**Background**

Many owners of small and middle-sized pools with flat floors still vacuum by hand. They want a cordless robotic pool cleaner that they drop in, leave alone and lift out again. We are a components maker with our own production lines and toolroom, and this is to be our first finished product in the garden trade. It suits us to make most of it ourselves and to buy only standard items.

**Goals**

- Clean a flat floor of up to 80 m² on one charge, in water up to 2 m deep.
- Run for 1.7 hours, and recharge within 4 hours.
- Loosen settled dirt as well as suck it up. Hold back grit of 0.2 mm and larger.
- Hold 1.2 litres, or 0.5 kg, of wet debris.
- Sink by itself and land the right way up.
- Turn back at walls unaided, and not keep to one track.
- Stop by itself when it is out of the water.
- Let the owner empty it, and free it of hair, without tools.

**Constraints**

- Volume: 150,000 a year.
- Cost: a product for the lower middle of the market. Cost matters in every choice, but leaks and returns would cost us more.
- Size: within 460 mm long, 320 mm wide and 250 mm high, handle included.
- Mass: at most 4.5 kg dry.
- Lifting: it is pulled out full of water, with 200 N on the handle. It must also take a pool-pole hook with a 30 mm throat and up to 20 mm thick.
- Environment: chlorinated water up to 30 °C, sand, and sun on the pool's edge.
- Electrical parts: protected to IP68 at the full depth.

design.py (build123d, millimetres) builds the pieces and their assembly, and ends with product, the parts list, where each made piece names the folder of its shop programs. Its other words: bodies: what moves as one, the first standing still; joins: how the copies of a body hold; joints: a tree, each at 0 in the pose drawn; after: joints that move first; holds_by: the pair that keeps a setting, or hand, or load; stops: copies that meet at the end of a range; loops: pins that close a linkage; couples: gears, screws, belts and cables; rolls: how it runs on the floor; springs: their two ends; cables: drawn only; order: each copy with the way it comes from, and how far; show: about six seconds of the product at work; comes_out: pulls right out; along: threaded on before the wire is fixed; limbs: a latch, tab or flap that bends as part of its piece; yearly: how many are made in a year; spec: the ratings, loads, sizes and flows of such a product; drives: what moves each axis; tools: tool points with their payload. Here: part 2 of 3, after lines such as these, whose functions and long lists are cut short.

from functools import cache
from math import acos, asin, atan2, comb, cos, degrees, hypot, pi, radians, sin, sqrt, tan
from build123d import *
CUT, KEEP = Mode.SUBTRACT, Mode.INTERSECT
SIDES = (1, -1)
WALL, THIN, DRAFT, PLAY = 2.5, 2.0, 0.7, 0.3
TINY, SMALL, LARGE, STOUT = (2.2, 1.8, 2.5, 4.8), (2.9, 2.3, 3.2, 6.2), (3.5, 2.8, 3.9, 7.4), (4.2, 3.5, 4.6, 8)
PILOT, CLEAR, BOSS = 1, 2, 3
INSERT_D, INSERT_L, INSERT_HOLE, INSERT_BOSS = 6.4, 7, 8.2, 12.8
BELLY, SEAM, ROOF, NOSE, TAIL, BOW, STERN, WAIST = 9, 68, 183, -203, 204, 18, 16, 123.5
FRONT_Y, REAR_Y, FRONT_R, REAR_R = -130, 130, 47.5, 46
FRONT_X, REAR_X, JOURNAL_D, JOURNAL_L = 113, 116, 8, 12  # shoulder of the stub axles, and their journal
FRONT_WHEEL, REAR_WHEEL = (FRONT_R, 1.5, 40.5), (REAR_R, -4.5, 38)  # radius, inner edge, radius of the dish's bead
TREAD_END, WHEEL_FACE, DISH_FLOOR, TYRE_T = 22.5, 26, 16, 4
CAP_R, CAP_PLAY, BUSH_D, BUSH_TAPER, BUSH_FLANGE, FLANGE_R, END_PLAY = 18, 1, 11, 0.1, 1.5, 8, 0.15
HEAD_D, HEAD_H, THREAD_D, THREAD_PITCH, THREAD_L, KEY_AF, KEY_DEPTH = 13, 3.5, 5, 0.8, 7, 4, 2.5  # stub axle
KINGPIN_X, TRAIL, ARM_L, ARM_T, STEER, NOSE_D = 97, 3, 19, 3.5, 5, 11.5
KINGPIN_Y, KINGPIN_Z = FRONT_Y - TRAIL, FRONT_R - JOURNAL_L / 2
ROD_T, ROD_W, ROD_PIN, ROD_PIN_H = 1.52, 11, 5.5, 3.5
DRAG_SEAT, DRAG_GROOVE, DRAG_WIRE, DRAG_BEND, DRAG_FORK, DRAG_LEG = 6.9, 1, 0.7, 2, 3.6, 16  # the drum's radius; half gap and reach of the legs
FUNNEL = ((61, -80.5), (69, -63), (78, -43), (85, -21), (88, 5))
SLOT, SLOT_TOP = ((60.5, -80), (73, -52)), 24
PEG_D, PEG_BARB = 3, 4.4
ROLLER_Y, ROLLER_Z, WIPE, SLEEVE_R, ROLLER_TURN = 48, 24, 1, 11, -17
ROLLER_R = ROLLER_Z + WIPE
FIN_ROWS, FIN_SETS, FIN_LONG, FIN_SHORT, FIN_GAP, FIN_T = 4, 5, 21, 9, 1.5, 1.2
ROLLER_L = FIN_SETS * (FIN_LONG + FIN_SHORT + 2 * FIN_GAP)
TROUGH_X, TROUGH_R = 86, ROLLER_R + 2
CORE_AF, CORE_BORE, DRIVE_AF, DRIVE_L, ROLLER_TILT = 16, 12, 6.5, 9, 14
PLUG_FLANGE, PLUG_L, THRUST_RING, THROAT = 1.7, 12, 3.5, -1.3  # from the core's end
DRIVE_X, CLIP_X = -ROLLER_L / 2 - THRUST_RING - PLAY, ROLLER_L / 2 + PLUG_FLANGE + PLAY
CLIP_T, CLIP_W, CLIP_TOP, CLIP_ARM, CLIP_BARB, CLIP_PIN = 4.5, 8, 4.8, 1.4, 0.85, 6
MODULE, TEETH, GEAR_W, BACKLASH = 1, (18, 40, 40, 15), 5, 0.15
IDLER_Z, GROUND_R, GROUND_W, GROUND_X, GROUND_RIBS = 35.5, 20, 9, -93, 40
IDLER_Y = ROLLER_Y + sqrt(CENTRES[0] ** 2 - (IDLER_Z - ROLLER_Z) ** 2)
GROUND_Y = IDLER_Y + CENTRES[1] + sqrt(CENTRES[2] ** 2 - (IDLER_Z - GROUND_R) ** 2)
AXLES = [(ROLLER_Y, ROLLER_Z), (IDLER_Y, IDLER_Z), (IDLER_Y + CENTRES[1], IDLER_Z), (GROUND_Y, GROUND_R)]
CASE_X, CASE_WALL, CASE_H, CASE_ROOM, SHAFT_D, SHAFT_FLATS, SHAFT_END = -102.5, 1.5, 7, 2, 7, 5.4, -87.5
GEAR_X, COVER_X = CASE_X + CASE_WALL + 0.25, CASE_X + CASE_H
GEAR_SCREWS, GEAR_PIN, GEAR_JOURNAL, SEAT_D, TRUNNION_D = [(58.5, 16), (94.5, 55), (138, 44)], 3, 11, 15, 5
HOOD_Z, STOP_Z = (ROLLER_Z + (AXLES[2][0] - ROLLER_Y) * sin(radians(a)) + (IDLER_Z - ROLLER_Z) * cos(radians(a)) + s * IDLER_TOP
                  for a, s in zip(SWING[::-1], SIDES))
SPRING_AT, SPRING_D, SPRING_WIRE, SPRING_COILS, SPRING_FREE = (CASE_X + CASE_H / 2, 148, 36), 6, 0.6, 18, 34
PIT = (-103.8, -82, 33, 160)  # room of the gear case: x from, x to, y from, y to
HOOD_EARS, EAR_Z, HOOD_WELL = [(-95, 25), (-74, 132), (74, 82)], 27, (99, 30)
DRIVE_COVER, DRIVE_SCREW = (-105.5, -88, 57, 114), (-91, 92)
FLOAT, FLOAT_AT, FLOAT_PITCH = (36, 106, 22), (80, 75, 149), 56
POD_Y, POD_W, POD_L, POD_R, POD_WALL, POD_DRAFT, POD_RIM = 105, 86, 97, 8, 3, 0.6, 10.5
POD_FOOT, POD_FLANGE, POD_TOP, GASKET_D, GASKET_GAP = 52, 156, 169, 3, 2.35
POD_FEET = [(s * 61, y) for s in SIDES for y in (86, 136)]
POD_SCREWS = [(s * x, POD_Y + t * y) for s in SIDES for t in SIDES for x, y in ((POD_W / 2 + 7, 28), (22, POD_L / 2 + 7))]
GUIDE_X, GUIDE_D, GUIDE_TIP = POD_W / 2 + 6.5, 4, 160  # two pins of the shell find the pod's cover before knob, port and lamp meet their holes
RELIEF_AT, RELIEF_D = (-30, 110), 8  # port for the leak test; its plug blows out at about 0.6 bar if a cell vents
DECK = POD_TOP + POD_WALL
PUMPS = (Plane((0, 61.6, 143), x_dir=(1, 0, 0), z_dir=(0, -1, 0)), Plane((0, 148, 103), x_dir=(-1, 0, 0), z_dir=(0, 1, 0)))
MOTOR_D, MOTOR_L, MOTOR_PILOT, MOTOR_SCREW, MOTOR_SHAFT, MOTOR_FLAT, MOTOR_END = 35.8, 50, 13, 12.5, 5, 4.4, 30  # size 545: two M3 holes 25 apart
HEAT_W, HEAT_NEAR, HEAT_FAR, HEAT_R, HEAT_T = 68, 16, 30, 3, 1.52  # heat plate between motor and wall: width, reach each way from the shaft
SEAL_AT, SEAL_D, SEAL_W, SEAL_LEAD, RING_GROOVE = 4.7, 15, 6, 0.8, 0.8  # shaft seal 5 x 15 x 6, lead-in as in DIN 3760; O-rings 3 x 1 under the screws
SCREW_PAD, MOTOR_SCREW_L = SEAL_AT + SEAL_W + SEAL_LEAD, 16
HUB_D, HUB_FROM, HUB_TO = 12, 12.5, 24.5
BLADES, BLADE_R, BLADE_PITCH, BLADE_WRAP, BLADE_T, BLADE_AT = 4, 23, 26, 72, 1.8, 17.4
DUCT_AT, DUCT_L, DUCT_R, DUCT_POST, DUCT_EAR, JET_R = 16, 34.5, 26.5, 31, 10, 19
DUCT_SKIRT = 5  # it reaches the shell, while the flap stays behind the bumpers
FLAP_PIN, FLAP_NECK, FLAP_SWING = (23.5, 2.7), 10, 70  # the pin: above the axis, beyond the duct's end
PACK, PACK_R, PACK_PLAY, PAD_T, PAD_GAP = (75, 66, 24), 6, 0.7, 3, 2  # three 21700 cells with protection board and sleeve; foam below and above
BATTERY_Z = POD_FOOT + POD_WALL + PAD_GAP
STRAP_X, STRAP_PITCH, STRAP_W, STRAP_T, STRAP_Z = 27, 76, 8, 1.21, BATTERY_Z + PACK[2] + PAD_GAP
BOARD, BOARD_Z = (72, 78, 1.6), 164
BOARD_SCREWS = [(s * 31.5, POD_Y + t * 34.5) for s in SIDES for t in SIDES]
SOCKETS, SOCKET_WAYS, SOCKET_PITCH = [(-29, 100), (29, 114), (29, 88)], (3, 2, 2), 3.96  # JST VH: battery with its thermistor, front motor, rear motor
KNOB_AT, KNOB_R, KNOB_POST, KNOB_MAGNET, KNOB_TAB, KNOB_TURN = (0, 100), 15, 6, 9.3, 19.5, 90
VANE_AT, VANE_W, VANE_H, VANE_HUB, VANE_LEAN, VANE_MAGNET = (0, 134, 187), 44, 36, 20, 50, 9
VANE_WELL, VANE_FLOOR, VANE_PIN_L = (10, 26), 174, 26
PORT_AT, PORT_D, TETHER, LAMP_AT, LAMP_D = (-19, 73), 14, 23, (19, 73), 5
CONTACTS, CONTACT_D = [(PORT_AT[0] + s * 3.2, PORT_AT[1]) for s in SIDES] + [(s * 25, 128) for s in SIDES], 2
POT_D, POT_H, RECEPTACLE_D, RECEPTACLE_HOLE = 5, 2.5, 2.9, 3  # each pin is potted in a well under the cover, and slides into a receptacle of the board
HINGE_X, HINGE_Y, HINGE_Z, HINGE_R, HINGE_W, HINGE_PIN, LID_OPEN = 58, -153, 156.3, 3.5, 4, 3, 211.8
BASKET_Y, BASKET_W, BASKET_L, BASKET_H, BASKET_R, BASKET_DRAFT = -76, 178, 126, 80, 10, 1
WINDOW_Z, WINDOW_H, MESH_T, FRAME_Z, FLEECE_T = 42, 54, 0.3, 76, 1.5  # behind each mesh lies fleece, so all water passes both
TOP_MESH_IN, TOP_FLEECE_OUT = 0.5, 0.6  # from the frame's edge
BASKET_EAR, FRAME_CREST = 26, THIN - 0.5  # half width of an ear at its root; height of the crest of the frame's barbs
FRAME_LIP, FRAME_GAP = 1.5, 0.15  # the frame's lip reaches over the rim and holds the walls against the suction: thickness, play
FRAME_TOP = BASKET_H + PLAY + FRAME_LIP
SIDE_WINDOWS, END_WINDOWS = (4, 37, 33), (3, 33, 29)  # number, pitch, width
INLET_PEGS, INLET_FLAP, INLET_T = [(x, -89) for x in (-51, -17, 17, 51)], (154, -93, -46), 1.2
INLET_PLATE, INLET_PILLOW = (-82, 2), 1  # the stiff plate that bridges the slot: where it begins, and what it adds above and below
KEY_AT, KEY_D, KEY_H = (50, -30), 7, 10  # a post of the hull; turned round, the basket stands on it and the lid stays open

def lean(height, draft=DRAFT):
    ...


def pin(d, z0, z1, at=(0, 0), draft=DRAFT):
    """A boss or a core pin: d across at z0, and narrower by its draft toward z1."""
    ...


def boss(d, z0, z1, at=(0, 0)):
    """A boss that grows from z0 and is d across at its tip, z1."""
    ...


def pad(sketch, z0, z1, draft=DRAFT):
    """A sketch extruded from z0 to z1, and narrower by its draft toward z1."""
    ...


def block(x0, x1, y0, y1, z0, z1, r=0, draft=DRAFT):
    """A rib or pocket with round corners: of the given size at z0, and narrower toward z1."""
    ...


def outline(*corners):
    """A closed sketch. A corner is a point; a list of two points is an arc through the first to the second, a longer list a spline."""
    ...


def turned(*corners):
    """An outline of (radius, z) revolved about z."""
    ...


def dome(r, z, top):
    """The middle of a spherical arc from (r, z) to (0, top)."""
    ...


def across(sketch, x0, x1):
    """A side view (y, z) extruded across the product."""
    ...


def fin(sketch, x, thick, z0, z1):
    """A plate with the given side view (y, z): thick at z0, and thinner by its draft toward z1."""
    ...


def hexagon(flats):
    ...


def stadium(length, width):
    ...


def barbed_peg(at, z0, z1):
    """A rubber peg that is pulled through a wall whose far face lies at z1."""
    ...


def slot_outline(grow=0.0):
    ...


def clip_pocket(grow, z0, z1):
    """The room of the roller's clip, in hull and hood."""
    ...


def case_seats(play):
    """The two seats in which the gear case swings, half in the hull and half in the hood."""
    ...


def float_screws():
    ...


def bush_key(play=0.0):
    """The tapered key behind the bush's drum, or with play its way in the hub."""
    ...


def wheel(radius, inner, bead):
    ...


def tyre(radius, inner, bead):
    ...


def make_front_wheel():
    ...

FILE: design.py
def make_rear_wheel():
    return wheel(*REAR_WHEEL)


def make_front_tyre():
    return tyre(*FRONT_WHEEL)


def make_rear_tyre():
    return tyre(*REAR_WHEEL)


def make_hub_cap():  # moulded round its axle's head; by its wing the owner unscrews the wheel
    low, under, top, r = JOURNAL_L + 0.6, DISH_FLOOR - 0.6, DISH_FLOOR + 1.5, CAP_R - CAP_PLAY
    with BuildPart() as cap:
        add(turned((0, low), (8.9, low), (9, under), (r, under), (r - 0.05, top - 0.6), (r - 0.6, top), (0, top)))
        add(block(-14, 14, -1.5, 1.5, top - 0.5, WHEEL_FACE - 1.5, 1))
        add(make_stub_axle(), mode=CUT)
    return cap.part


def make_wheel_bush():  # the axle's shoulder and head keep it in its wheel; the step behind its flange is the drag spring's drum
    bore, end, flange = JOURNAL_D / 2 + 0.1, JOURNAL_L - END_PLAY, END_PLAY + BUSH_FLANGE
    with BuildPart() as bush:
        add(turned((bore + 0.06, END_PLAY), (FLANGE_R, END_PLAY), (FLANGE_R, flange), (DRAG_SEAT, flange), (DRAG_SEAT, flange + DRAG_GROOVE),
                   (BUSH_D / 2 + 0.03, flange + DRAG_GROOVE), (BUSH_D / 2 + 0.03 - BUSH_TAPER, end - 0.5), (BUSH_D / 2 - 0.4, end),
                   (bore + 0.06, end), (bore, JOURNAL_L / 2)))
        add(bush_key())
    return bush.part


def stub_profile(thread_d=THREAD_D):
    top, head, journal = JOURNAL_L + HEAD_H, HEAD_D / 2, JOURNAL_D / 2
    return [(0, -THREAD_L), (thread_d / 2 - 0.4, -THREAD_L), (thread_d / 2, 0.4 - THREAD_L), (thread_d / 2, 0), (journal - 0.3, 0), (journal, 0.3),
            (journal, JOURNAL_L),
            (head, JOURNAL_L), (head, top - 0.5), (head - 0.5, top), (0, top)]


def make_stub_axle():  # wheel axle and kingpin; a wheel's hub cap grips the two notches of the head
    with BuildPart() as axle:
        add(turned(*stub_profile()))
        add(pad(hexagon(KEY_AF), JOURNAL_L + HEAD_H - KEY_DEPTH, JOURNAL_L + HEAD_H, 0), mode=CUT)
        add([block(s * 5, s * 8, -8, 8, JOURNAL_L + 1, JOURNAL_L + 2.5, draft=0) for s in SIDES], mode=CUT)
    return axle.part


def make_knuckle():  # the same on both sides, turned over
    half, reach = JOURNAL_L / 2 - END_PLAY, FRONT_X - KINGPIN_X
    with BuildPart() as knuckle:
        for s in SIDES:
            add([pin(HEAD_D, 0, s * half), block(-4, 4, -ARM_L - 4.5, 0, 0, s * ARM_T / 2, 3.9), pin(ROD_PIN, 0, s * ROD_PIN_H, (0, -ARM_L))])
        add(Plane.YZ * pin(NOSE_D, 2, reach, (TRAIL, 0), 0))
        add(Plane.YZ * pin(INSERT_D, reach, reach - INSERT_HOLE, (TRAIL, 0), 0), mode=CUT)
        Hole(JOURNAL_D / 2 + 0.13)
        with Locations((0, -ARM_L)):
            Hole(SMALL[PILOT] / 2)
    return knuckle.part


def drag_bend():
    """The drag spring's radius, the angle by which each leg bends away from its loop, and the height at which that bend ends."""
    r = DRAG_SEAT + DRAG_WIRE / 2
    angle = acos((DRAG_FORK + DRAG_BEND) / (r + DRAG_BEND))
    return r, degrees(angle), (r + DRAG_BEND) * sin(angle)


def make_drag_spring():  # wound 10 % smaller than its drum, it slips at 16 N mm
    r, angle, foot = drag_bend()
    x, y = r * cos(radians(angle)), r * sin(radians(angle))
    with BuildPart() as spring:
        with BuildLine() as wire:
            ThreePointArc((x, y), (0, -r), (-x, y))
            for s in SIDES:
                leg = Line((s * DRAG_FORK, DRAG_LEG), (s * DRAG_FORK, foot))
                TangentArc(leg @ 1, (s * x, y), tangent=leg % 1)
        with BuildSketch(Plane((DRAG_FORK, DRAG_LEG, 0), z_dir=(0, 1, 0))):
            Circle(DRAG_WIRE / 2)
        sweep(path=wire.wire())
    return spring.part


def make_track_rod():
    with BuildPart() as rod:
        with BuildSketch():
            SlotCenterToCenter(2 * KINGPIN_X, ROD_W)
            with GridLocations(2 * KINGPIN_X, 0, 2, 1):
                Circle((ROD_PIN + PLAY) / 2, mode=CUT)
        extrude(amount=ROD_T)
    return rod.part


# ---------------------------------------------------------------- roller and its drive; z lies along the product's x

def make_roller_core():
    with BuildPart() as core:
        with BuildSketch():
            add(hexagon(CORE_AF))
            add(hexagon(CORE_BORE), mode=CUT)
        extrude(amount=ROLLER_L / 2, both=True)
    return core.part


def make_roller_sleeve():
    def blade(length):
        with BuildPart() as one:
            with BuildSketch(Plane.YZ.offset(SLEEVE_R - 1)):
                Rectangle(FIN_T, length)
            extrude(amount=ROLLER_R - SLEEVE_R + 1, taper=1)
            fillet(one.faces().sort_by(Axis.X)[-1].edges().sort_by(SortBy.LENGTH)[:2], 2)
        return one.part

    pitch, long, short = ROLLER_L / FIN_SETS, blade(FIN_LONG), blade(FIN_SHORT)
    row = [Pos(0, 0, k * pitch + at + FIN_GAP / 2 - ROLLER_L / 2) * part for k in range(FIN_SETS)
           for part, at in ((short, FIN_SHORT / 2), (long, FIN_SHORT + FIN_GAP + FIN_LONG / 2))]
    with BuildPart() as sleeve:
        Cylinder(SLEEVE_R, ROLLER_L)
        add([Rot(0, 0, 360 / FIN_ROWS * k) * Rot(180 * (k // 2), 0, 0) * part for k in range(FIN_ROWS) for part in row])
        add(pad(hexagon(CORE_AF), -ROLLER_L, ROLLER_L, 0), mode=CUT)
    return sleeve.part


def plug_blank():
    with BuildPart() as plug:
        add([pad(hexagon(CORE_BORE - 0.1), 0, -PLUG_L, 0.5), pin(2 * SLEEVE_R, 0, PLUG_FLANGE, draft=0)])
    return plug.part


def make_roller_plug():
    with BuildPart() as plug:
        add(plug_blank())
        add(pin(CLIP_PIN + 0.45, PLUG_FLANGE, -PLUG_L, draft=0.5), mode=CUT)
    return plug.part


def make_drive_plug():  # its socket flares both ways from the throat, so that it tilts on the gear's hexagon
    flats, flare, inner = DRIVE_AF + 0.4, ROLLER_TILT + 1, THROAT - 4
    with BuildPart() as plug:
        add([plug_blank(), pin(GEAR_JOURNAL + 2, PLUG_FLANGE, THRUST_RING, draft=0)])
        add([pad(hexagon(flats), THROAT, end, -flare) for end in (THRUST_RING, inner)]
            + [pad(hexagon(flats + 2 * lean(THROAT - inner, flare)), inner, -PLUG_L, -0.5)], mode=CUT)
    return plug.part


def make_roller_clip():  # the roller's right axle; its barbs lie on the hull's rim, and a pull of 18 N frees them
    w, arm, foot = CLIP_W, CLIP_W - CLIP_ARM, -12.5
    half = outline((0, foot), (w, foot), (w, 0.05), (w + CLIP_BARB, 0.75), (w + CLIP_BARB, 1.2), (w - 0.4, 3.6), (arm, 3.6), (arm, foot + 3),
                   [((arm + CLIP_TOP) / 2, foot + 2.1), (CLIP_TOP, foot + 3)],
                   (CLIP_TOP, 0), [(CLIP_TOP * cos(pi / 4), CLIP_TOP * sin(pi / 4)), (0, CLIP_TOP)])
    with BuildSketch() as side:
        add(half)
        mirror(about=Plane.YZ)
    with BuildPart() as clip:
        add([pad(side.sketch, 0, CLIP_T, 0.6), pin(CLIP_PIN, 0, -10, draft=0.5)])
        add([pin(3, CLIP_T, -10), block(-2.4, 2.4, foot + 2.5, -3.5, CLIP_T, THIN, 1)], mode=CUT)
    return clip.part


def teeth(count):
    """An involute gear's outline, with a tooth on +x."""
    pitch = MODULE * count / 2
    base, root, tip = pitch * cos(radians(20)), pitch - 1.25 * MODULE, pitch + MODULE

    def flank(r, tooth, way):
        roll = acos(min(base / r, 1))
        a = tooth + way * ((pi * MODULE / 2 - BACKLASH) / (2 * pitch) + tan(radians(20)) - radians(20) - tan(roll) + roll)
        return r * cos(a), r * sin(a)

    start, corners = max(base, root), []
    for tooth in (2 * pi * k / count for k in range(count)):
        corners += [flank(root, tooth, -1), flank(start, tooth, -1), [flank(pitch, tooth, -1), flank(tip, tooth, -1)], flank(tip, tooth, 1),
                    [flank(pitch, tooth, 1), flank(start, tooth, 1)], flank(root, tooth, 1)]
    return outline(*corners)


def tooth_angles():
    """How far each gear is turned, from the roller's on, so that the teeth mesh."""
    angles = [ROLLER_TURN]
    for a, b, za, zb in zip(AXLES, AXLES[1:], TEETH, TEETH[1:]):
        line = degrees(atan2(b[1] - a[1], b[0] - a[0]))
        angles.append(line + 180 + 180 / zb - (angles[-1] - line) * za / zb)
    return angles


def make_roller_gear():
    shoulder = DRIVE_X - GEAR_X
    with BuildPart() as gear:
        add(pad(teeth(TEETH[0]), 0, GEAR_W, 0))
        add([pin(GEAR_JOURNAL, GEAR_W, shoulder, draft=0.5), pad(hexagon(DRIVE_AF), shoulder, shoulder + DRIVE_L, 0.5)])
        add([pin(7.4, 0, shoulder - THIN), pin(3.4, shoulder - THIN, shoulder + DRIVE_L)], mode=CUT)
    return gear.part


def make_idler_gear():
    rim, web = MODULE * (TEETH[1] / 2 - 3.75), (GEAR_W - THIN) / 2
    with BuildPart() as gear:
        add(pad(teeth(TEETH[1]), 0, GEAR_W, 0))
        add([turned((0, 0), (rim, 0), (rim - 0.3, web), (0, web)),
             turned((3.6, GEAR_W), (rim, GEAR_W), (rim - 0.3, GEAR_W - web), (3.9, GEAR_W - web))], mode=CUT)
        Hole((GEAR_PIN + 0.2) / 2)
    return gear.part


def flatted(grow=0.0):
    with BuildSketch() as sketch:
        Circle((SHAFT_D - 0.2 + grow) / 2)
        Rectangle(SHAFT_FLATS + grow, 2 * SHAFT_D, mode=KEEP)
    return sketch.sketch


def make_wheel_gear():
    shoulder, end = GROUND_X - GEAR_X, SHAFT_END - GEAR_X
    with BuildPart() as gear:
        add(pad(teeth(TEETH[3]), 0, GEAR_W, 0))
        add(turned((SHAFT_D / 2, 0), (5, 0), (4.9, GEAR_W - THIN), (SHAFT_D / 2 + 0.1, GEAR_W - THIN)), mode=CUT)
        add([pin(SHAFT_D, CASE_X - GEAR_X, shoulder, draft=0), pad(flatted(), shoulder, end, 0.5)])
        add([pin(3.6, CASE_X - GEAR_X, GEAR_W - 1), pin(SMALL[PILOT], end, GEAR_W - 1, draft=0)], mode=CUT)
    return gear.part


def case_outline(grow):
    """The gear case's side view: a band drawn round the gears and the rear screw."""
    rounds = [(*AXLES[k], MODULE * (TEETH[k] / 2 + 1) + CASE_ROOM + grow) for k in range(4)]
    rounds = [rounds[0], rounds[2], rounds[3], (*GEAR_SCREWS[2], 3.7 + grow), rounds[2], rounds[1]]
    ways = [atan2(b[1] - a[1], b[0] - a[0]) - acos((a[2] - b[2]) / hypot(b[0] - a[0], b[1] - a[1])) for a, b in zip(rounds, rounds[1:] + rounds[:1])]
    corners = []
    for (y, z, r), enter, leave in zip(rounds, ways[-1:] + ways, ways):
        at, turn = lambda a, r=r: (y + r * cos(a), z + r * sin(a)), (leave - enter + pi / 2) % (2 * pi) - pi / 2
        corners += [at(enter), [at(enter + turn / 2), at(leave)]] if turn > 0 else [at(enter + turn / 2, r / cos(turn / 2))]
    return outline(*corners)


def make_gear_case():
    middle, (_, y, z) = CASE_H / 2, SPRING_AT
    with BuildPart() as case:
        for face in (0, CASE_H):
            add([pad(case_outline(0), middle, face), block(y - 9, y + 4, z - 2.5, z, middle, face)])
        add(Plane((y, z, middle), z_dir=(0, 1, 0)) * pin(SPRING_D - 2 * SPRING_WIRE - 0.4, -1, 3.5, draft=4))
        add([pin(TRUNNION_D + 3, 0, PIT[0] + PLAY - CASE_X, AXLES[0], 0), pin(TRUNNION_D, 0, -4.5, AXLES[0], 0.5)])
        add(pad(case_outline(-CASE_WALL), CASE_H, CASE_WALL), mode=CUT)
        add([boss(TINY[BOSS], CASE_WALL - 0.5, CASE_H, at) for at in GEAR_SCREWS]
            + [boss(GEAR_PIN + 3.4, CASE_WALL - 0.5, 2 * CASE_WALL, at) for at in AXLES[1:3]])
        add([pin(TINY[PILOT], CASE_H, 1, at, 0.5) for at in GEAR_SCREWS], mode=CUT)
        with Locations(AXLES[1:3]):
            Hole(GEAR_PIN / 2 - 0.02)
        with Locations(AXLES[3]):
            Hole((SHAFT_D + PLAY) / 2)
    return case.part


def make_gear_cover():
    with BuildPart() as cover:
        add(pad(case_outline(0), 0, CASE_WALL, 0))
        add([pin(SEAT_D + 3, CASE_WALL, -FUNNEL[-1][0] - WALL - 0.8 - COVER_X, AXLES[0]), pin(SEAT_D, CASE_WALL, DRIVE_X - COVER_X, AXLES[0]),
             pin(SHAFT_D + 4, CASE_WALL, GROUND_X - COVER_X - 0.25, AXLES[3])])
        add(pin(GEAR_JOURNAL + 0.2, DRIVE_X - COVER_X, 0, AXLES[0], -0.5), mode=CUT)
        for places, d in ((AXLES[1:3], GEAR_PIN + 0.05), (AXLES[3:], SHAFT_D + PLAY), (GEAR_SCREWS, TINY[CLEAR])):
            with Locations(places):
                Hole(d / 2)
    return cover.part


def make_ground_wheel():
    rim, end = GROUND_R - 3.5, SHAFT_END - GROUND_X
    with BuildPart() as hub:
        add(turned((0, 0), (5.2, 0), (5.3, end), (rim - 1.7, end), (rim - 1.6, 0), (rim, 0), (rim - 0.15, GROUND_W), (rim - 1.6, GROUND_W),
                   (rim - 2.2, end + 1.5), (0, end + 1.5)))
        add(pad(flatted(0.1), 0, end, 0.5), mode=CUT)
        Hole(SMALL[CLEAR] / 2)
    return hub.part


def make_ground_tyre():
    rim = GROUND_R - 3.5
    with BuildPart() as tread:
        add(turned((rim, 0), (GROUND_R - 1, 0), (GROUND_R - 0.1, 1), (GROUND_R, GROUND_W / 2), (GROUND_R - 0.1, GROUND_W - 1),
                   (GROUND_R - 1, GROUND_W), (rim - 0.15, GROUND_W)))
        with PolarLocations(GROUND_R, GROUND_RIBS, 180 / GROUND_RIBS):
            Box(1.6, 1.2, 3 * GROUND_W, mode=CUT)
    return tread.part


def make_case_spring():  # presses the ground wheel down with 3.3 N; its coils are drawn as a tube
    with BuildPart() as spring:
        with BuildSketch():
            Circle(SPRING_D / 2)
            Circle(SPRING_D / 2 - SPRING_WIRE, mode=CUT)
        extrude(amount=HOOD_Z - SPRING_AT[2])
    return spring.part


def hood_room(grow=0.0):
    """The room of roller and gear case above the roller's axis."""
    with BuildPart() as room:
        add(Plane.YZ * pin(2 * (TROUGH_R + grow), -100, 100, AXLES[0], 0))
        add(block(-TROUGH_X - grow, TROUGH_X + grow, 0, 100, ROLLER_Z, 80), mode=KEEP)
        add(block(PIT[0] - grow, PIT[1] + grow, PIT[2] - grow, PIT[3] + grow, ROLLER_Z, HOOD_Z + grow, 2 + grow))
    return room.part


def hood_ears(z0, z1):
    """The three ears that are screwed from above, between these heights."""
    return [block(min(x, x + dx) - 5, max(x, x + dx) + 5, min(y, y + dy) - 5, max(y, y + dy) + 5, z0, z1, 4)
            for (x, y), (dx, dy) in zip(HOOD_EARS, ((0, 7), (-7, 0), (0, -9)))]


def make_roller_hood():
    (x, y), top = HOOD_WELL, ROLLER_Z + CLIP_TOP + 0.2
    with BuildPart() as hood:
        add(hood_room(THIN))
        add([*hood_ears(EAR_Z, EAR_Z + THIN), block(x - 17, x + 5, y - 5, y + 5, ROLLER_Z, ROLLER_Z + THIN, 4)])
        add([boss(SMALL[BOSS], ROLLER_Z, ROLLER_Z + 10, HOOD_WELL), clip_pocket(0.9 + THIN, ROLLER_Z, top + THIN)])
        add([hood_room(), clip_pocket(0.9, ROLLER_Z, top)], mode=CUT)
        add(block(-TROUGH_X - THIN - 0.3, -TROUGH_X + 0.3, PIT[2] - 1, ROLLER_Y + 14, HOOD_Z + 1, ROLLER_Z, draft=0.5))  # saddle of the gear case
        add(pin(SPRING_D - 2 * SPRING_WIRE - 0.4, HOOD_Z, HOOD_Z - 14, SPRING_AT[:2], 1))
        add(case_seats(PLAY), mode=CUT)
        add([pin(1.6, ROLLER_Z + TROUGH_R - 1, HOOD_Z + THIN, at, 0)
             for at in ((-60, ROLLER_Y), (0, ROLLER_Y), (60, ROLLER_Y), (GROUND_X, IDLER_Y), (GROUND_X, GROUND_Y))], mode=CUT)  # they let the air out
        add([pin(SMALL[CLEAR], EAR_Z, EAR_Z + THIN, at, 0) for at in HOOD_EARS] + [pin(SMALL[PILOT], ROLLER_Z, ROLLER_Z + 8.5, HOOD_WELL)], mode=CUT)
    return hood.part


def make_drive_cover():
    x0, x1, y0, y1 = DRIVE_COVER
    low = BELLY - WALL
    with BuildPart() as cover:
        add(block(x0, x1, y0, y1 - 3, BELLY, low, 1.5, 2))
        add((Plane.XZ * pad(outline((x0 - 1, BELLY - 0.2), (x0 + 4, low - 0.5), (x0 - 1, low - 0.5)), -y1, -y0 + 1, 0)), mode=CUT)
        loft([(Plane.XZ.offset(-y) * outline((x0 - 1, BELLY - 0.3), (x0 + w, low - 0.5), (x0 - 1, low - 0.5))).face()
              for y, w in ((y0 - 1, 7.5), (y0 + 16, 3.8))], ruled=True, mode=CUT)  # the bevel widens toward the roller
        add(block(x0 + 3, COVER_X + 0.5, y1 - 7, y1 - 3.5, BELLY, STOP_Z, 0.5))  # the gear case's lower stop
        add([pin(TINY[BOSS] - 0.2, low, low + 1.3, DRIVE_SCREW, 0), pin(TINY[CLEAR], low, BELLY, DRIVE_SCREW, 0)], mode=CUT)
    return cover.part



def pod_block(grow, z0, z1, draft=0.0):
    """The pod's outline at its mouth, grown by so much, from z0 to z1."""
    return block(-POD_W / 2 - grow, POD_W / 2 + grow, POD_Y - POD_L / 2 - grow, POD_Y + POD_L / 2 + grow, z0, z1, POD_R + grow, draft)


def pod_flange():
    with BuildSketch() as flange:
        with Locations((0, POD_Y)):
            RectangleRounded(POD_W + 2 * POD_RIM, POD_L + 2 * POD_RIM, POD_R + POD_RIM)
    return flange.sketch


def battery_top():
    return BATTERY_Z + PACK[2]


def strap_screws():
    return [(s * STRAP_X, POD_Y + t * STRAP_PITCH / 2) for s in SIDES for t in SIDES]


def motor_bores():
    """For the motor's pilot and its two screws, from its face."""
    return [pin(MOTOR_PILOT + 0.1, -1, SEAL_AT, draft=0)] + [pin(3.1, -1, SCREW_PAD, (s * MOTOR_SCREW, 0), -0.5) for s in SIDES]

def make_pod_body():
    mouth, floor = POD_TOP - GASKET_GAP, POD_FOOT + POD_WALL
    with BuildPart() as pod:
        add(pod_block(0, mouth, POD_FOOT, POD_DRAFT))
        add(pad(pod_flange(), POD_FLANGE, POD_FLANGE + POD_WALL, 0))
        add([boss(SMALL[BOSS] + 0.2, POD_FLANGE + POD_WALL, POD_TOP, at) for at in POD_SCREWS])
        for x, y in POD_FEET:
            s = 1 if x > 0 else -1
            add(block(s * (POD_W / 2 - 3), x + s * 6, y - 7, y + 7, POD_FOOT, floor, 1.5, 0))
            add([(Plane.XZ * pad(outline((s * (POD_W / 2 - 3), floor), (x + s * 3, floor), (s * (POD_W / 2 - 3), floor + 16)), -y + t * 4.8,
                                 -y + t * 7, 0)) for t in SIDES])
        for pump in PUMPS:
            add([pump * boss(SEAL_D + 2 * WALL, POD_WALL, SCREW_PAD)] + [pump * boss(7.8, POD_WALL, SCREW_PAD, (s * MOTOR_SCREW, 0)) for s in SIDES]
                + [pump * boss(SMALL[BOSS] + 0.2, POD_WALL, DUCT_AT, (s * DUCT_POST, 0)) for s in SIDES])
        add(pod_block(-POD_WALL, mouth, floor, POD_DRAFT), mode=CUT)
        for pump in PUMPS:  # square seats for the heat plate
            add([pump * block(s * MOTOR_SCREW - 3, s * MOTOR_SCREW + 3, -36, 6, HEAT_T, HEAT_T + 2, draft=0) for s in SIDES])
            seal = [pin(SEAL_D, SEAL_AT, SCREW_PAD, draft=0), pin(SEAL_D, SCREW_PAD - SEAL_LEAD, SCREW_PAD + 1, draft=-20)]
            screws = [part for s in SIDES for part in (pin(5.4, SCREW_PAD - RING_GROOVE, SCREW_PAD + 1, (s * MOTOR_SCREW, 0), 0),
                                                       pin(SMALL[PILOT], DUCT_AT, SEAL_AT, (s * DUCT_POST, 0), 0.5))]
            add([pump * hole for hole in motor_bores() + seal + screws], mode=CUT)
        add([boss(SMALL[BOSS], floor - 1, STRAP_Z - 0.1, at) for at in strap_screws()])
        add([block(x - 1.1, x + 1.1, y + (2 if y > POD_Y else -2), y + (8 if y > POD_Y else -8), floor - 1, STRAP_Z - 2) for x, y in strap_screws()])
        add([part for s in SIDES for t in SIDES for part in (  # the battery's cradle
            block(s * (PACK[0] / 2 + PACK_PLAY), s * (POD_W / 2 - 2.7), POD_Y + t * 22 - 1, POD_Y + t * 22 + 1, floor - 1, floor + 15),
            block(s * 11, s * 13, POD_Y + t * (PACK[1] / 2 + PACK_PLAY), POD_Y + t * (POD_L / 2 - 2.7), floor - 1, floor + 15))])
        add([pin(SMALL[PILOT] + 0.05, STRAP_Z, floor + 1, at, 0.5) for at in strap_screws()]
            + [pin(SMALL[PILOT], POD_TOP, POD_FLANGE + 2, at, 0.5) for at in POD_SCREWS]
            + [pin(STOUT[CLEAR], POD_FOOT, floor, at, 0) for at in POD_FEET], mode=CUT)
    return pod.part


def make_pod_cover():  # from the middle of its underside
    with BuildPart() as groove:
        add(pod_block(2.3, POD_TOP, POD_TOP - 5, DRAFT))
        add([pod_block(0.35, POD_TOP, POD_TOP - 5, -DRAFT)], mode=CUT)
    with BuildPart() as spigot:
        add(pod_block(-POD_WALL - 0.35, POD_TOP, POD_TOP - 5, DRAFT))
        add(pod_block(-POD_WALL - 2.2, POD_TOP, POD_TOP - 5, -DRAFT), mode=CUT)
    with BuildPart() as cover, Locations((0, -POD_Y, -POD_TOP)):
        add([pad(pod_flange(), POD_TOP, DECK, 1), groove.part, spigot.part])
        add([boss(TINY[BOSS], POD_TOP, BOARD_Z + BOARD[2], at) for at in BOARD_SCREWS]
            + [pin(TINY[BOSS], DECK, DECK + 1.5, at) for at in BOARD_SCREWS])
        add([pin(PORT_D + 2 * THIN, DECK, ROOF, PORT_AT), pin(LAMP_D + 4, DECK, DECK + 4, LAMP_AT), pin(KNOB_POST + 2.2, DECK, DECK + 3, KNOB_AT),
             pin(KNOB_POST, DECK + 3, DECK + 9, KNOB_AT, 0.5)])
        add([pin(PORT_D, ROOF, DECK, PORT_AT), pin(3, POD_TOP, DECK + 7, KNOB_AT), pin(LAMP_D + 0.1, DECK + 5, POD_TOP - 1, LAMP_AT, 0)], mode=CUT)
        add(block(PORT_AT[0] - 1, PORT_AT[0] + 1, PORT_AT[1] + 5.2, PORT_AT[1] + PORT_D / 2 + 1, DECK, DECK + 4))  # key of the charging plug
        stop = KNOB_TURN / 2 + degrees(asin((2 + 1.5) / KNOB_TAB))
        add([pin(3, DECK, DECK + 2.5, (KNOB_AT[0] + KNOB_TAB * cos(radians(stop)), KNOB_AT[1] + s * KNOB_TAB * sin(radians(stop))), 0)
             for s in SIDES])
        add([pin(POT_D + 2.6, POD_TOP, POD_TOP - POT_H, at, 0) for at in CONTACTS])
        add([pin(POT_D, POD_TOP, POD_TOP - POT_H, at, 0) for at in CONTACTS], mode=CUT)
        add([pin(RELIEF_D, POD_TOP, DECK, RELIEF_AT, 0), pin(GUIDE_D + 0.2, POD_TOP, DECK, (GUIDE_X, POD_Y), 0),
             Pos(-GUIDE_X, POD_Y) * pad(stadium(GUIDE_D + 0.8, GUIDE_D + 0.2), POD_TOP, DECK, 0)], mode=CUT)
        add([pin(SMALL[CLEAR], POD_TOP, DECK, at, 0) for at in POD_SCREWS] + [pin(TINY[PILOT], BOARD_Z, DECK - 0.5, at, 0) for at in BOARD_SCREWS],
            mode=CUT)
        add([Pos(*at, POD_TOP) * make_contact_pin() for at in CONTACTS], mode=CUT)
    return cover.part


def make_pod_gasket():
    with BuildSketch() as plan:
        RectangleRounded(POD_W - POD_WALL, POD_L - POD_WALL, POD_R - POD_WALL / 2)
    path = plan.sketch.face().outer_wire()
    with BuildPart() as gasket:
        with BuildSketch(Plane(path @ 0, z_dir=path % 0)):
            Circle(GASKET_D / 2)
        sweep(path=path)
    return gasket.part


def contact_profile():
    """From the cover's underside: the tail enters the board's receptacle, the collar lies in the plastic."""
    r, tail, tip = CONTACT_D / 2, BOARD_Z - 2.5 - POD_TOP, POD_WALL + 4.5
    return [(0, tail), (r - 0.4, tail), (r, tail + 0.6), (r, 1), (r + 0.7, 1), (r + 0.7, 2), (r, 2), (r, tip - 0.4), (r - 0.4, tip), (0, tip)]


def make_contact_pin():  # charging pin
    with BuildPart() as contact:
        add(turned(*contact_profile()))
    return contact.part


def make_electrode():  # senses the water
    return make_contact_pin()


def heat_holes():
    """For the motor's pilot and screws: d, x, y from the plate's middle."""
    return [(d, x, (HEAT_FAR - HEAT_NEAR) / 2) for d, x in ((MOTOR_PILOT + 0.2, 0), (3.4, MOTOR_SCREW), (3.4, -MOTOR_SCREW))]


def make_heat_plate():  # bedded in heat-conducting silicone, it spreads the motor's loss over the wall that the water cools
    with BuildPart() as plate:
        with BuildSketch():
            RectangleRounded(HEAT_W, HEAT_NEAR + HEAT_FAR, HEAT_R)
            for d, x, y in heat_holes():
                with Locations((x, y)):
                    Circle(d / 2, mode=CUT)
        extrude(amount=HEAT_T)
    return plate.part


def make_light_pipe():
    r, shoulder = LAMP_D / 2, POD_WALL + 4
    with BuildPart() as pipe:
        add(turned((0, -1.5), (r - 0.1, -1.5), (r, shoulder), (r + 1.5, shoulder), (r + 1.5, shoulder + 1.5), (r, shoulder + 1.5),
                   (r - 0.1, ROOF - POD_TOP), (0, ROOF - POD_TOP)))
        add(pin(2, -1.5, ROOF - POD_TOP - 3), mode=CUT)
    return pipe.part


def make_port_cap():  # from the roof
    r = PORT_D / 2 + 0.3
    with BuildPart() as cap:
        with BuildSketch():
            Circle(r + 3.5)
            with Locations((-TETHER / 2, 0)):
                SlotCenterToCenter(TETHER, 7)
            with Locations((0, -r - 2)):
                Circle(4.5)  # pull tab
        extrude(amount=1.6)
        add([turned((r - 1.8, 0), (r, 0), (r, -5), (r - 0.6, -6), (r - 1.7, -6)), barbed_peg((-TETHER, 0), 0, -WALL)])
    return cap.part


def make_switch_knob():  # from the pod's cover; its tab lies on +x
    low, top, sleeve = 0.2, ROOF - DECK + THIN, KNOB_POST / 2 + 1.25
    with BuildPart() as knob:
        add(turned((0, top), (KNOB_R - 1, top), (KNOB_R - 0.15, top - 1), (KNOB_R, low + THIN), (KNOB_R + THIN, low + THIN), (KNOB_R + THIN, low),
                   (KNOB_R - THIN, low), (KNOB_R - THIN - 0.15, top - THIN), (0, top - THIN)))
        add([block(KNOB_R, KNOB_TAB + 2, -2, 2, low, low + THIN, draft=0), pad(stadium(26, 4.2), top, top + 7, 4)])
        add([boss(2 * sleeve + 3, top - THIN, low), boss(9, top - THIN, low, (-KNOB_MAGNET, 0))])
        add([pin(2 * sleeve + 0.06, low, top - THIN, draft=0.5), pin(6.1, low, low + 3, (-KNOB_MAGNET, 0), 0),
             pin(4.6, low + 3, top - THIN, (-KNOB_MAGNET, 0))], mode=CUT)
    return knob.part


def vane_magnet():
    """Its axis points along the vane, so the knob's magnet has no pull to either side on the upright vane."""
    return Pos(0, 1.5 - VANE_MAGNET) * Rot(90, 0, 0) * make_dowel(6, 3, 0.2)


def vane_pads(z):
    """The mould holds the magnet here, from z outward."""
    return [pin(2.2, s * z, s * 5, (0, -VANE_MAGNET), 0) for s in SIDES]


def make_motion_vane():  # its blade floats and its magnet sinks, so it stands up when the robot stops; about its pin, y up
    neck, a, end = HINGE_R + 1, radians(VANE_LEAN), VANE_MAGNET + 2.5
    toe = (VANE_AT[2] - ROOF - THIN / 2 * cos(a)) / sin(a)  # the toes meet the roof at full lean
    with BuildPart() as vane:
        with BuildSketch():
            with Locations((0, (neck + VANE_H) / 2)):
                Rectangle(VANE_W, VANE_H - neck)
            fillet(vertices().group_by(Axis.Y)[-1], 10)
            Rectangle(VANE_HUB, neck, align=(Align.CENTER, Align.MIN))
            Rectangle(6, VANE_MAGNET, align=(Align.CENTER, Align.MAX))
        extrude(amount=WALL / 2, both=True)
        Cylinder(HINGE_PIN / 2 + 1.5, VANE_HUB, rotation=(0, 90, 0))
        add([block(s * (VANE_WELL[0] / 2 + 1), s * VANE_HUB / 2, -THIN / 2, THIN / 2, -toe, toe, draft=0) for s in SIDES])
        add(Rot(90, 0, 0) * turned((0, end - 5), (4.1, end - 5), (4.1, end - 0.6), (3.5, end), (0, end)))
        add([vane_magnet(), *vane_pads(2.5), Plane.YZ * pin(HINGE_PIN + 0.2, -VANE_HUB, VANE_HUB, draft=0)], mode=CUT)
    return vane.part


def blade_sweep(r0, r1, z0, z1):
    """A left-hand helical blade: the radial strip from r0 to r1 and z0 to z1, wound through the blade's angle."""
    strip = (Plane.XZ * outline((r0, z0), (r1, z0), (r1, z1), (r0, z1))).face().outer_wire()
    return Solid.make_loft([Pos(0, 0, BLADE_PITCH * a / 360) * Rot(0, 0, -a) * strip for a in (BLADE_WRAP * k / 6 for k in range(7))])


def motor_shaft_outline(grow=0.0):
    with BuildSketch() as sketch:
        Circle((MOTOR_SHAFT + grow) / 2)
        with Locations((MOTOR_FLAT + grow / 2, 0)):
            Rectangle(MOTOR_SHAFT, 2 * MOTOR_SHAFT, mode=CUT)
    return sketch.sketch


def make_impeller():  # from the motor's face
    middle = BLADE_AT + 4
    with BuildPart() as impeller:
        add(turned((0, HUB_FROM), (HUB_D / 2 - 1.5, HUB_FROM), (HUB_D / 2 - 0.1, HUB_FROM + 3), (HUB_D / 2, middle), (HUB_D / 2 - 0.1, HUB_TO),
                   (0, HUB_TO)))
        with PolarLocations(0, BLADES):
            add(blade_sweep(HUB_D / 2 - 1, BLADE_R, BLADE_AT, BLADE_AT + BLADE_T))
        add([pad(motor_shaft_outline(0.1), (HUB_FROM + HUB_TO) / 2, end, -0.5) for end in (HUB_FROM, HUB_TO)], mode=CUT)
    return impeller.part


def make_jet_duct():  # from the pod's posts, y up
    bore, throat, (pin_y, pin_z) = BLADE_R + 1, DUCT_L - 10, FLAP_PIN
    ears, rim = stadium(2 * DUCT_POST + DUCT_EAR, DUCT_EAR), DUCT_L + DUCT_SKIRT
    with BuildPart() as skirt:
        add([pin(2 * DUCT_R, DUCT_L, rim, draft=1.5), pad(ears, DUCT_L, rim, 1.5)])
        add(pin(2 * (DUCT_R - THIN), DUCT_L, rim, draft=-1.5), mode=CUT)
        add(block(-50, 50, -50, JET_R, DUCT_L, rim, draft=1.5), mode=KEEP)
    with BuildPart() as duct:
        add([pin(2 * DUCT_R, DUCT_L, 0, draft=0.5), pad(ears, DUCT_L, 0, 0.5), skirt.part])
        add(turned((JET_R + THIN, DUCT_L), (JET_R + THIN + 0.1, DUCT_L - 3.2), (DUCT_R - THIN - 1.1, throat + 1.6),
                   (DUCT_R - THIN - 0.1, throat + 1.6), (DUCT_R - THIN, DUCT_L)), mode=CUT)
        lug = outline((JET_R - 2, DUCT_L), (JET_R - 2, throat), (DUCT_R - 1.6, throat), (DUCT_R - 1.6, DUCT_L), (pin_y + 2.8, DUCT_L),
                      (pin_y + 2.7, DUCT_L + pin_z),
                      [(pin_y, DUCT_L + pin_z + 2.7), (pin_y - 2.7, DUCT_L + pin_z)], (pin_y - 2.8, DUCT_L))
        add([fin(lug, s * (FLAP_NECK / 2 + 1.7), 3, throat, DUCT_L + 8) for s in SIDES])
        add(turned((0, 0), (bore + 1, 0), (bore, 1.5), (bore - 0.3, throat - 2), (JET_R + 0.1, DUCT_L - 4), (JET_R, DUCT_L), (0, DUCT_L)), mode=CUT)
        for x in (-10, 0, 10):  # finger guard
            reach = sqrt((JET_R + 1) ** 2 - x * x)
            add(block(x - 0.9, x + 0.9, -reach, reach, DUCT_L, DUCT_L - 4.5, draft=2))
        add([part for s in SIDES for part in (pin(6.8, rim, WALL, (s * DUCT_POST, 0), 0.5), pin(SMALL[CLEAR], 0, WALL, (s * DUCT_POST, 0), 0))],
            mode=CUT)
        add(Plane.YZ * pin(1.97, -12, 12, (pin_y, DUCT_L + pin_z), 0), mode=CUT)
    return duct.part


def make_outlet_flap():  # from the duct's end
    (y, z), r, gap = FLAP_PIN, JET_R + 1.5, 0.05
    tail = radians(FLAP_SWING) - asin(z / 3.6)  # the tail meets the duct's rim
    knuckle = outline((r - 3, gap), (y - 2.4, gap), (y - 0.5, z - 2.3), [(y + 1.4, z - 1.8), (y + 2.3, z - 0.3)],
                      (y + 3.6 * cos(tail), z + 3.6 * sin(tail)), (y + 2.6, z + 2), (y, z + 2.3), (r - 3, z + 0.4))
    with BuildPart() as flap:
        add(turned((r - 2.5, gap), (r, gap), (r - 0.05, 1.3), [dome(r - 0.05, 1.3, 6), (0, 6)], (0, 4.4), [dome(r - 2.5, gap, 4.4), (r - 2.5, gap)]))
        add(across(knuckle, -FLAP_NECK / 2, FLAP_NECK / 2))
        add(Plane.YZ * pin(2.2, -FLAP_NECK, FLAP_NECK, FLAP_PIN, 0), mode=CUT)
    return flap.part


def make_battery_strap():
    with BuildPart() as strap:
        with BuildSketch():
            RectangleRounded(STRAP_W, STRAP_PITCH + 8, 2)
            with GridLocations(0, STRAP_PITCH, 1, 2):
                Circle(SMALL[CLEAR] / 2, mode=CUT)
        extrude(amount=STRAP_T)
    return strap.part


def pad_size():
    return PACK[0] - 4, PACK[1] - 2 * PACK_R, 4


def make_battery_pad():  # the upper one keeps the straps off the cells, and the rear motor's warmth too
    with BuildPart() as foam:
        with BuildSketch():
            RectangleRounded(*pad_size())
        extrude(amount=PAD_T)
    return foam.part


def poles(ways):
    """Where the pins of a socket lie, along y from its middle."""
    return [(k - (ways - 1) / 2) * SOCKET_PITCH for k in range(ways)]


def make_main_board():
    with BuildPart() as board:
        with BuildSketch():
            RectangleRounded(*BOARD[:2], 2)
            for places, d in ((BOARD_SCREWS, TINY[CLEAR]), (CONTACTS, RECEPTACLE_HOLE),
                              ([(x, y + p) for (x, y), ways in zip(SOCKETS, SOCKET_WAYS) for p in poles(ways)], 1.7)):
                with Locations([(x, y - POD_Y) for x, y in places]):
                    Circle(d / 2, mode=CUT)
        extrude(amount=BOARD[2])
    return board.part


# ---------------------------------------------------------------- basket, from the middle of its underside but for the inlet flap

def basket_block(inset, z0, z1):
    """The basket's outside less inset, from z0 down to z1."""
    less = inset - (z0 - BASKET_H) * lean(1, BASKET_DRAFT)
    return block(less - BASKET_W / 2, BASKET_W / 2 - less, less - BASKET_L / 2, BASKET_L / 2 - less, z0, z1, BASKET_R - less, BASKET_DRAFT)


def basket_walls():
    """The inner faces of the walls at the middle of their windows: front, rear, left, right; z points inward, y up."""
    less, a = THIN + lean(BASKET_H - WINDOW_Z, BASKET_DRAFT), radians(BASKET_DRAFT)
    return [Plane((-dx * (BASKET_W / 2 - less), -dy * (BASKET_L / 2 - less), WINDOW_Z), x_dir=(-dy, dx, 0), z_dir=(dx * cos(a), dy * cos(a), sin(a)))
            for dx, dy in ((0, 1), (0, -1), (1, 0), (-1, 0))]


def make_basket():
    ear = BASKET_H + 24
    with BuildPart() as basket:
        add(basket_block(0, ear, 0))
        add(basket_block(THIN, ear, THIN), mode=CUT)
        add(across(outline((-70, BASKET_H), (-BASKET_EAR, BASKET_H), (-20, ear + 1), (-70, ear + 1)), -100, 100), mode=CUT)
        add(across(outline((70, BASKET_H), (BASKET_EAR, BASKET_H), (20, ear + 1), (70, ear + 1)), -100, 100), mode=CUT)
        for wall, (count, pitch, width) in zip(basket_walls(), (SIDE_WINDOWS, SIDE_WINDOWS, END_WINDOWS, END_WINDOWS)):
            with BuildSketch(wall):
                with GridLocations(pitch, 0, count, 1):
                    RectangleRounded(width, WINDOW_H, 3)
            extrude(amount=THIN + 0.5, both=True, mode=CUT)
        with BuildSketch(Plane.YZ):  # finger holes, and slots for the frame's barbs
            with Locations((0, BASKET_H + 11)):
                SlotOverall(32, 14)
            with Locations((0, FRAME_Z + THIN)):
                Rectangle(22, THIN + 0.4, align=(Align.CENTER, Align.MAX))
        extrude(amount=BASKET_W, both=True, mode=CUT)
        corner = Vector(BASKET_W / 2 - BASKET_R, BASKET_L / 2 - BASKET_R)
        with BuildPart(mode=Mode.PRIVATE) as posts:
            add([Pos(s * corner.X, t * corner.Y) * Rot(0, 0, degrees(atan2(t, s))) * block(3.5, 12, -1.5, 1.5, 1, FRAME_Z - FLEECE_T - MESH_T, draft=0.5)
                 for s in SIDES for t in SIDES])
            add(basket_block(1, ear, 0), mode=KEEP)
        key = KEY_AT[0], KEY_AT[1] - BASKET_Y
        add([*posts.solids(), pin(KEY_D + 5.6, 1, KEY_H + 1 + THIN, key, 2)])
        add(pin(KEY_D + 2, 0, KEY_H + 1, key, 2), mode=CUT)
        add([Pos(0, -BASKET_Y) * pad(slot_outline(), 0, THIN, 0)] + [pin(PEG_D + 0.2, 0, THIN, (x, y - BASKET_Y), 0) for x, y in INLET_PEGS],
            mode=CUT)
    return basket.part


def mesh_size(count, pitch, width):
    return (count - 1) * pitch + width + 6, WINDOW_H + 8, 3


def panel(size, thickness):  # PP mesh with openings of 180 micron, or PP fleece with pores of about 50, drawn as a plain sheet
    with BuildPart() as cloth:
        with BuildSketch():
            RectangleRounded(*size)
        extrude(amount=thickness)
    return cloth.part


def make_side_mesh():
    return panel(mesh_size(*SIDE_WINDOWS), MESH_T)


def make_end_mesh():
    return panel(mesh_size(*END_WINDOWS), MESH_T)


def make_side_fleece():
    return panel(mesh_size(*SIDE_WINDOWS), FLEECE_T)


def make_end_fleece():
    return panel(mesh_size(*END_WINDOWS), FLEECE_T)


def frame_size():
    less = 2 * (THIN + lean(BASKET_H - FRAME_Z, BASKET_DRAFT) + PLAY)
    return BASKET_W - less, BASKET_L - less


def rim_block(grow, z0, z1, draft=DRAFT):
    x, y = BASKET_W / 2 + grow, BASKET_L / 2 + grow
    return block(-x, x, -y, y, z0, z1, BASKET_R + grow, draft)


def rim_groove():
    """The filter frame's groove for the basket's rim, with a lead-in."""
    (w, l), depth = frame_size(), FRAME_TOP - FRAME_LIP - FRAME_Z
    with BuildPart() as groove:
        add([rim_block(FRAME_GAP, 0, depth), rim_block(FRAME_GAP + 0.5, 0, FRAME_CREST, 30)])
        add(block(-w / 2, w / 2, -l / 2, l / 2, 0, depth, BASKET_R - THIN, -DRAFT), mode=CUT)
    return groove.part


def ear_gaps():
    """The frame's lip leaves room for the basket's ears."""
    x, y = frame_size()[0] / 2 - THIN + FRAME_LIP, BASKET_EAR + 1
    return [block(s * x, s * BASKET_W, -y, y, FRAME_CREST, z, draft=-DRAFT) for s in SIDES for z in (0, FRAME_TOP - FRAME_Z)]


def make_filter_frame():
    (w, l), top = frame_size(), FRAME_TOP - FRAME_Z
    pitch = w / 4 - 3
    with BuildPart() as lip:
        add([rim_block(FRAME_GAP + FRAME_LIP, FRAME_CREST, top), rim_block(FRAME_GAP + FRAME_LIP, FRAME_CREST, 0, 15)])
        chamfer(lip.edges().group_by(Axis.Z)[-1], 0.8)
        add([rim_groove(), *ear_gaps(), block(THIN - w / 2, w / 2 - THIN, THIN - l / 2, l / 2 - THIN, top, 0, BASKET_R - 2 * THIN)], mode=CUT)
    with BuildPart() as frame:
        with BuildSketch():
            RectangleRounded(w, l, BASKET_R - THIN)
            with GridLocations(pitch, l / 2 - 6, 4, 2):
                RectangleRounded(w / 4 - 8, l / 2 - 11, 3, mode=CUT)
        extrude(amount=THIN)
        add(lip.part)
        with GridLocations(pitch, 0, 3, 1):
            add(block(-FRAME_LIP / 2, FRAME_LIP / 2, 1 - l / 2, l / 2 - 1, THIN, top))
        add([Plane.XZ * pad(outline((s * (w / 2 - 1), 0), (s * w / 2, 0), (s * (w / 2 + 0.9), FRAME_CREST), (s * (w / 2 + 0.9), THIN),
                                    (s * (w / 2 - 1), THIN)), -10, 10, 0) for s in SIDES])
    return frame.part


def top_size(grow):
    return (*(v + 2 * grow for v in frame_size()), BASKET_R - THIN + grow)


def make_top_mesh():
    return panel(top_size(-TOP_MESH_IN), MESH_T)


def make_fine_filter():  # it stands out past its frame, and seals on the basket's walls
    return panel(top_size(TOP_FLEECE_OUT), FLEECE_T)


def make_inlet_flap():  # it bends only between its pegs and its plate
    (width, y0, y1), (start, thick) = INLET_FLAP, INLET_PLATE
    with BuildPart() as flap:
        add([block(-width / 2, width / 2, y0, y1, 0, INLET_T, 4, 0), block(-width / 2, width / 2, start, y1, INLET_T, INLET_T + thick, 4, 10)])
        add([pad(slot_outline(-INLET_PILLOW - 2), 0, -INLET_PILLOW, 40)] + [barbed_peg(at, 0, -THIN) for at in INLET_PEGS])
    return flap.part



def make_tapping_screw(d, length):
    head, high = round(1.9 * d, 1) - 0.1 * (d == 3.5), 0.83 * d
    with BuildPart() as screw:
        add(turned((0, -length), (0.1 * d, -length), (d / 2, 0.8 * d - length), (d / 2, 0), (head / 2, 0), (head / 2, 0.5 * high),
                   (0.33 * head, high), (0, high)))
        with Locations((0, 0, high)):
            Box(0.5 * head, 0.12 * head, high, mode=CUT)
            Box(0.12 * head, 0.5 * head, high, mode=CUT)
    return screw.part


def make_motor_screw():  # ISO 7380-2 M3 x 16; its flange covers the O-ring
    tip = -MOTOR_SCREW_L
    with BuildPart() as screw:
        add(turned((0, tip), (1.15, tip), (1.5, tip + 0.36), (1.5, 0), (3.45, 0), (3.45, 0.7), (2.6, 0.7), [(2, 1.3), (1.3, 1.65)], (0, 1.65)))
        add(pad(hexagon(2), 0.6, 1.65, 0), mode=CUT)
    return screw.part


def make_ring(bore, outside, z0, z1):
    with BuildPart() as ring:
        add(turned((bore / 2, z0), (outside / 2, z0), (outside / 2, z1), (bore / 2, z1)))
    return ring.part


def make_insert():  # its mouth is free of thread for one pitch, where the axle's thread runs out
    r = THREAD_D / 2
    with BuildPart() as insert:
        add(turned((r + 0.15, 0), (INSERT_D / 2, 0), (INSERT_D / 2, -INSERT_L), (r, -INSERT_L), (r, -THREAD_PITCH), (r + 0.15, 0.15 - THREAD_PITCH)))
    return insert.part


def make_dowel(d, length, edge):
    with BuildPart() as dowel:
        add(pin(d, 0, length, draft=0))
        chamfer(dowel.edges().filter_by(GeomType.CIRCLE), edge)
    return dowel.part


def make_o_ring(bore, cord):
    with BuildPart() as ring:
        Torus((bore + cord) / 2, cord / 2)
    return ring.part


def make_nut():  # ISO 10511 M4
    with BuildPart() as nut:
        add(pad(hexagon(7), 0, 3.2, 0))
        add(turned((2, 0), (3.5, 0), (4.1, 0.45), (4.1, 2.75), (3.5, 3.2), (2, 3.2)), mode=KEEP)
        add(turned((2, 3.2), (3.3, 3.2), (2.8, 5), (2, 5)))
    return nut.part


def make_motor():  # its terminal on -x is plus; the shaft then turns anticlockwise, seen from its end
    with BuildPart() as motor:
        add(turned((0, 3), (MOTOR_PILOT / 2, 3), (MOTOR_PILOT / 2, 0), (MOTOR_D / 2 - 0.9, 0), (MOTOR_D / 2, -0.9), (MOTOR_D / 2, 7 - MOTOR_L),
                   (MOTOR_D / 2 - 0.5, 7 - MOTOR_L),
                   (MOTOR_D / 2 - 0.5, -MOTOR_L), (MOTOR_PILOT / 2, -MOTOR_L), (MOTOR_PILOT / 2, -MOTOR_L - 3), (0, -MOTOR_L - 3)))
        add([block(s * 12 - 0.25, s * 12 + 0.25, -1.8, 1.8, -MOTOR_L, -MOTOR_L - 4.5, draft=0) for s in SIDES])  # terminals
        add([pin(MOTOR_SHAFT + 0.04, 3, 1 - MOTOR_L, draft=0)] + [pin(3, 0, -6, (s * MOTOR_SCREW, 0), 0) for s in SIDES], mode=CUT)
    return motor.part


def make_motor_shaft():  # it enters its seal from the dry side, under a fitting sleeve that covers thread and flat
    with BuildPart() as shaft:
        add([pin(MOTOR_SHAFT, 1.1 - MOTOR_L, HUB_FROM, draft=0), pad(motor_shaft_outline(), HUB_FROM, HUB_TO - 0.5, 0),
             pin(4, HUB_TO - 0.5, MOTOR_END, draft=0)])
        add(turned((2, HUB_TO - 0.5), (3, HUB_TO - 0.5 - 1 / tan(radians(20))), (3, HUB_TO - 0.5)), mode=CUT)  # lead-in for the lips
    return shaft.part


def make_shaft_seal():  # the sprung lip faces the water at +z
    r, out = MOTOR_SHAFT / 2, SEAL_D / 2
    with BuildPart() as seal:
        add(turned((out - 0.3, 0), (out, 0.5), (out, SEAL_W), (out - 1.2, SEAL_W), (out - 1.3, 1.4), (r + 1.6, 1.4), (r + 1.7, SEAL_W - 0.4),
                   (r + 0.9, SEAL_W - 0.3), (r, 3.8), (r, 3.4), (r + 0.8, 1.4), (r, 0.6), (r, 0.2), (r + 1, 0)))
    return seal.part


def make_battery():  # three cells and their protection board in a shrink sleeve
    with BuildPart() as pack:
        with BuildSketch(Plane.YZ):
            with Locations((0, PACK[2] / 2)):
                RectangleRounded(*PACK[1:], PACK_R)
        extrude(amount=PACK[0] / 2, both=True)
    return pack.part


def make_socket(ways):  # JST VH; it hangs under the board
    half = ways * SOCKET_PITCH / 2 - 0.06
    with BuildPart() as socket:
        add([block(-4.2, 4.2, -half, half, 0, -3.2, draft=0), block(-4.2, -3, 1.7 - half, half - 1.7, -3.2, -9.4, draft=0)])
        add([block(-0.57, 0.57, y - 0.57, y + 0.57, 3.4, -10.9, draft=0) for y in poles(ways)])
    return socket.part


def make_plug(ways):
    half = ways * SOCKET_PITCH / 2 - 0.06
    with BuildPart() as plug:
        add(block(-3, 3.6, -half, half, -3.2, -16.4, 0.5, 0))
        add([block(-0.55, 0.55, y - 0.55, y + 0.55, -3.2, -11, draft=0) for y in poles(ways)], mode=CUT)  # sprung contacts
    return plug.part


def make_receptacle():  # from the board's top; its four sprung fingers grip the pin
    r, grip = RECEPTACLE_D / 2, CONTACT_D / 2 - 0.02
    with BuildPart() as receptacle:
        add(turned((grip + 0.4, 0.4), (r + 0.4, 0.4), (r + 0.4, 0), (r, 0), (r, -1.8), (grip + 0.25, -2.8), (grip + 0.25, -4.6), (grip, -4.6),
                   (grip, -2.6), (grip + 0.15, -1.8), (grip + 0.15, 0)))
        with PolarLocations(0, 2, 0, 180):
            add(block(-r, r, -0.15, 0.15, -0.8, -5, draft=0), mode=CUT)
    return receptacle.part


def make_relief_plug():  # from the top of the pod's cover
    r = RELIEF_D / 2 + 0.25
    with BuildPart() as plug:
        add(turned((0, 1.5), (r + 1.5, 1.5), (r + 1.8, 0), (r, 0), (r, -POD_WALL), (r - 0.6, -POD_WALL - 0.6), (r - 1.8, -POD_WALL - 0.6), (r - 1.8, -1),
                   (0, -1)))
    return plug.part


def make_desiccant():
    with BuildPart() as sachet:
        add(block(-20, 20, -10, 10, 0, 2.8, 3, 0))
        fillet(sachet.faces().sort_by(Axis.Z)[-1].edges(), 1.5)
    return sachet.part


# ---------------------------------------------------------------- assembly

def down(x, y, z):
    return Pos(x, y, z)


def up(x, y, z):
    return Pos(x, y, z) * Rot(180, 0, 0)


def along_x(x, y, z, turn=0.0):
    return Plane.YZ.location * Pos(y, z, x) * Rot(0, 0, turn)


HUBS = [Plane((s * x, y, z), x_dir=(0, s, 0), z_dir=(s, 0, 0)).location for x, y, z in ((FRONT_X, FRONT_Y, FRONT_R), (REAR_X, REAR_Y, REAR_R))
        for s in SIDES]
KINGPINS = [Pos(s * KINGPIN_X, KINGPIN_Y, KINGPIN_Z) for s in SIDES]
ROD_ENDS = [(s * KINGPIN_X, KINGPIN_Y - ARM_L, FRONT_R + ROD_PIN_H) for s in SIDES]
JETS = [pump.location for pump in PUMPS]
FLAP_AXES = [jet * Pos(0, FLAP_PIN[0], DUCT_AT + DUCT_L + FLAP_PIN[1]) for jet in JETS]
MOTOR_SCREWS = [jet * Pos(s * MOTOR_SCREW, 0, SCREW_PAD) for jet in JETS for s in SIDES]
DESICCANT_AT = Pos(POD_WALL + lean(POD_TOP - GASKET_GAP - 136, POD_DRAFT) - POD_W / 2, POD_Y, 136) * Rot(0, 90 - POD_DRAFT, 0) * Rot(0, 0, 90)
FLOAT_SCREWS = [(*at, FLOAT_AT[2] + 0.3) for at in float_screws()]
BASKET_AT = Pos(0, BASKET_Y, SLOT_TOP)
ROLLER_AT = along_x(0, *AXLES[0], ROLLER_TURN)
WASHER_T, LARGE_WASHER_T = 0.5, 0.8

if __name__ == "__main__":
    front_wheel, rear_wheel, front_tyre, rear_tyre = make_front_wheel(), make_rear_wheel(), make_front_tyre(), make_rear_tyre()
    cap, bush, stub, knuckle = make_hub_cap(), make_wheel_bush(), make_stub_axle(), make_knuckle()
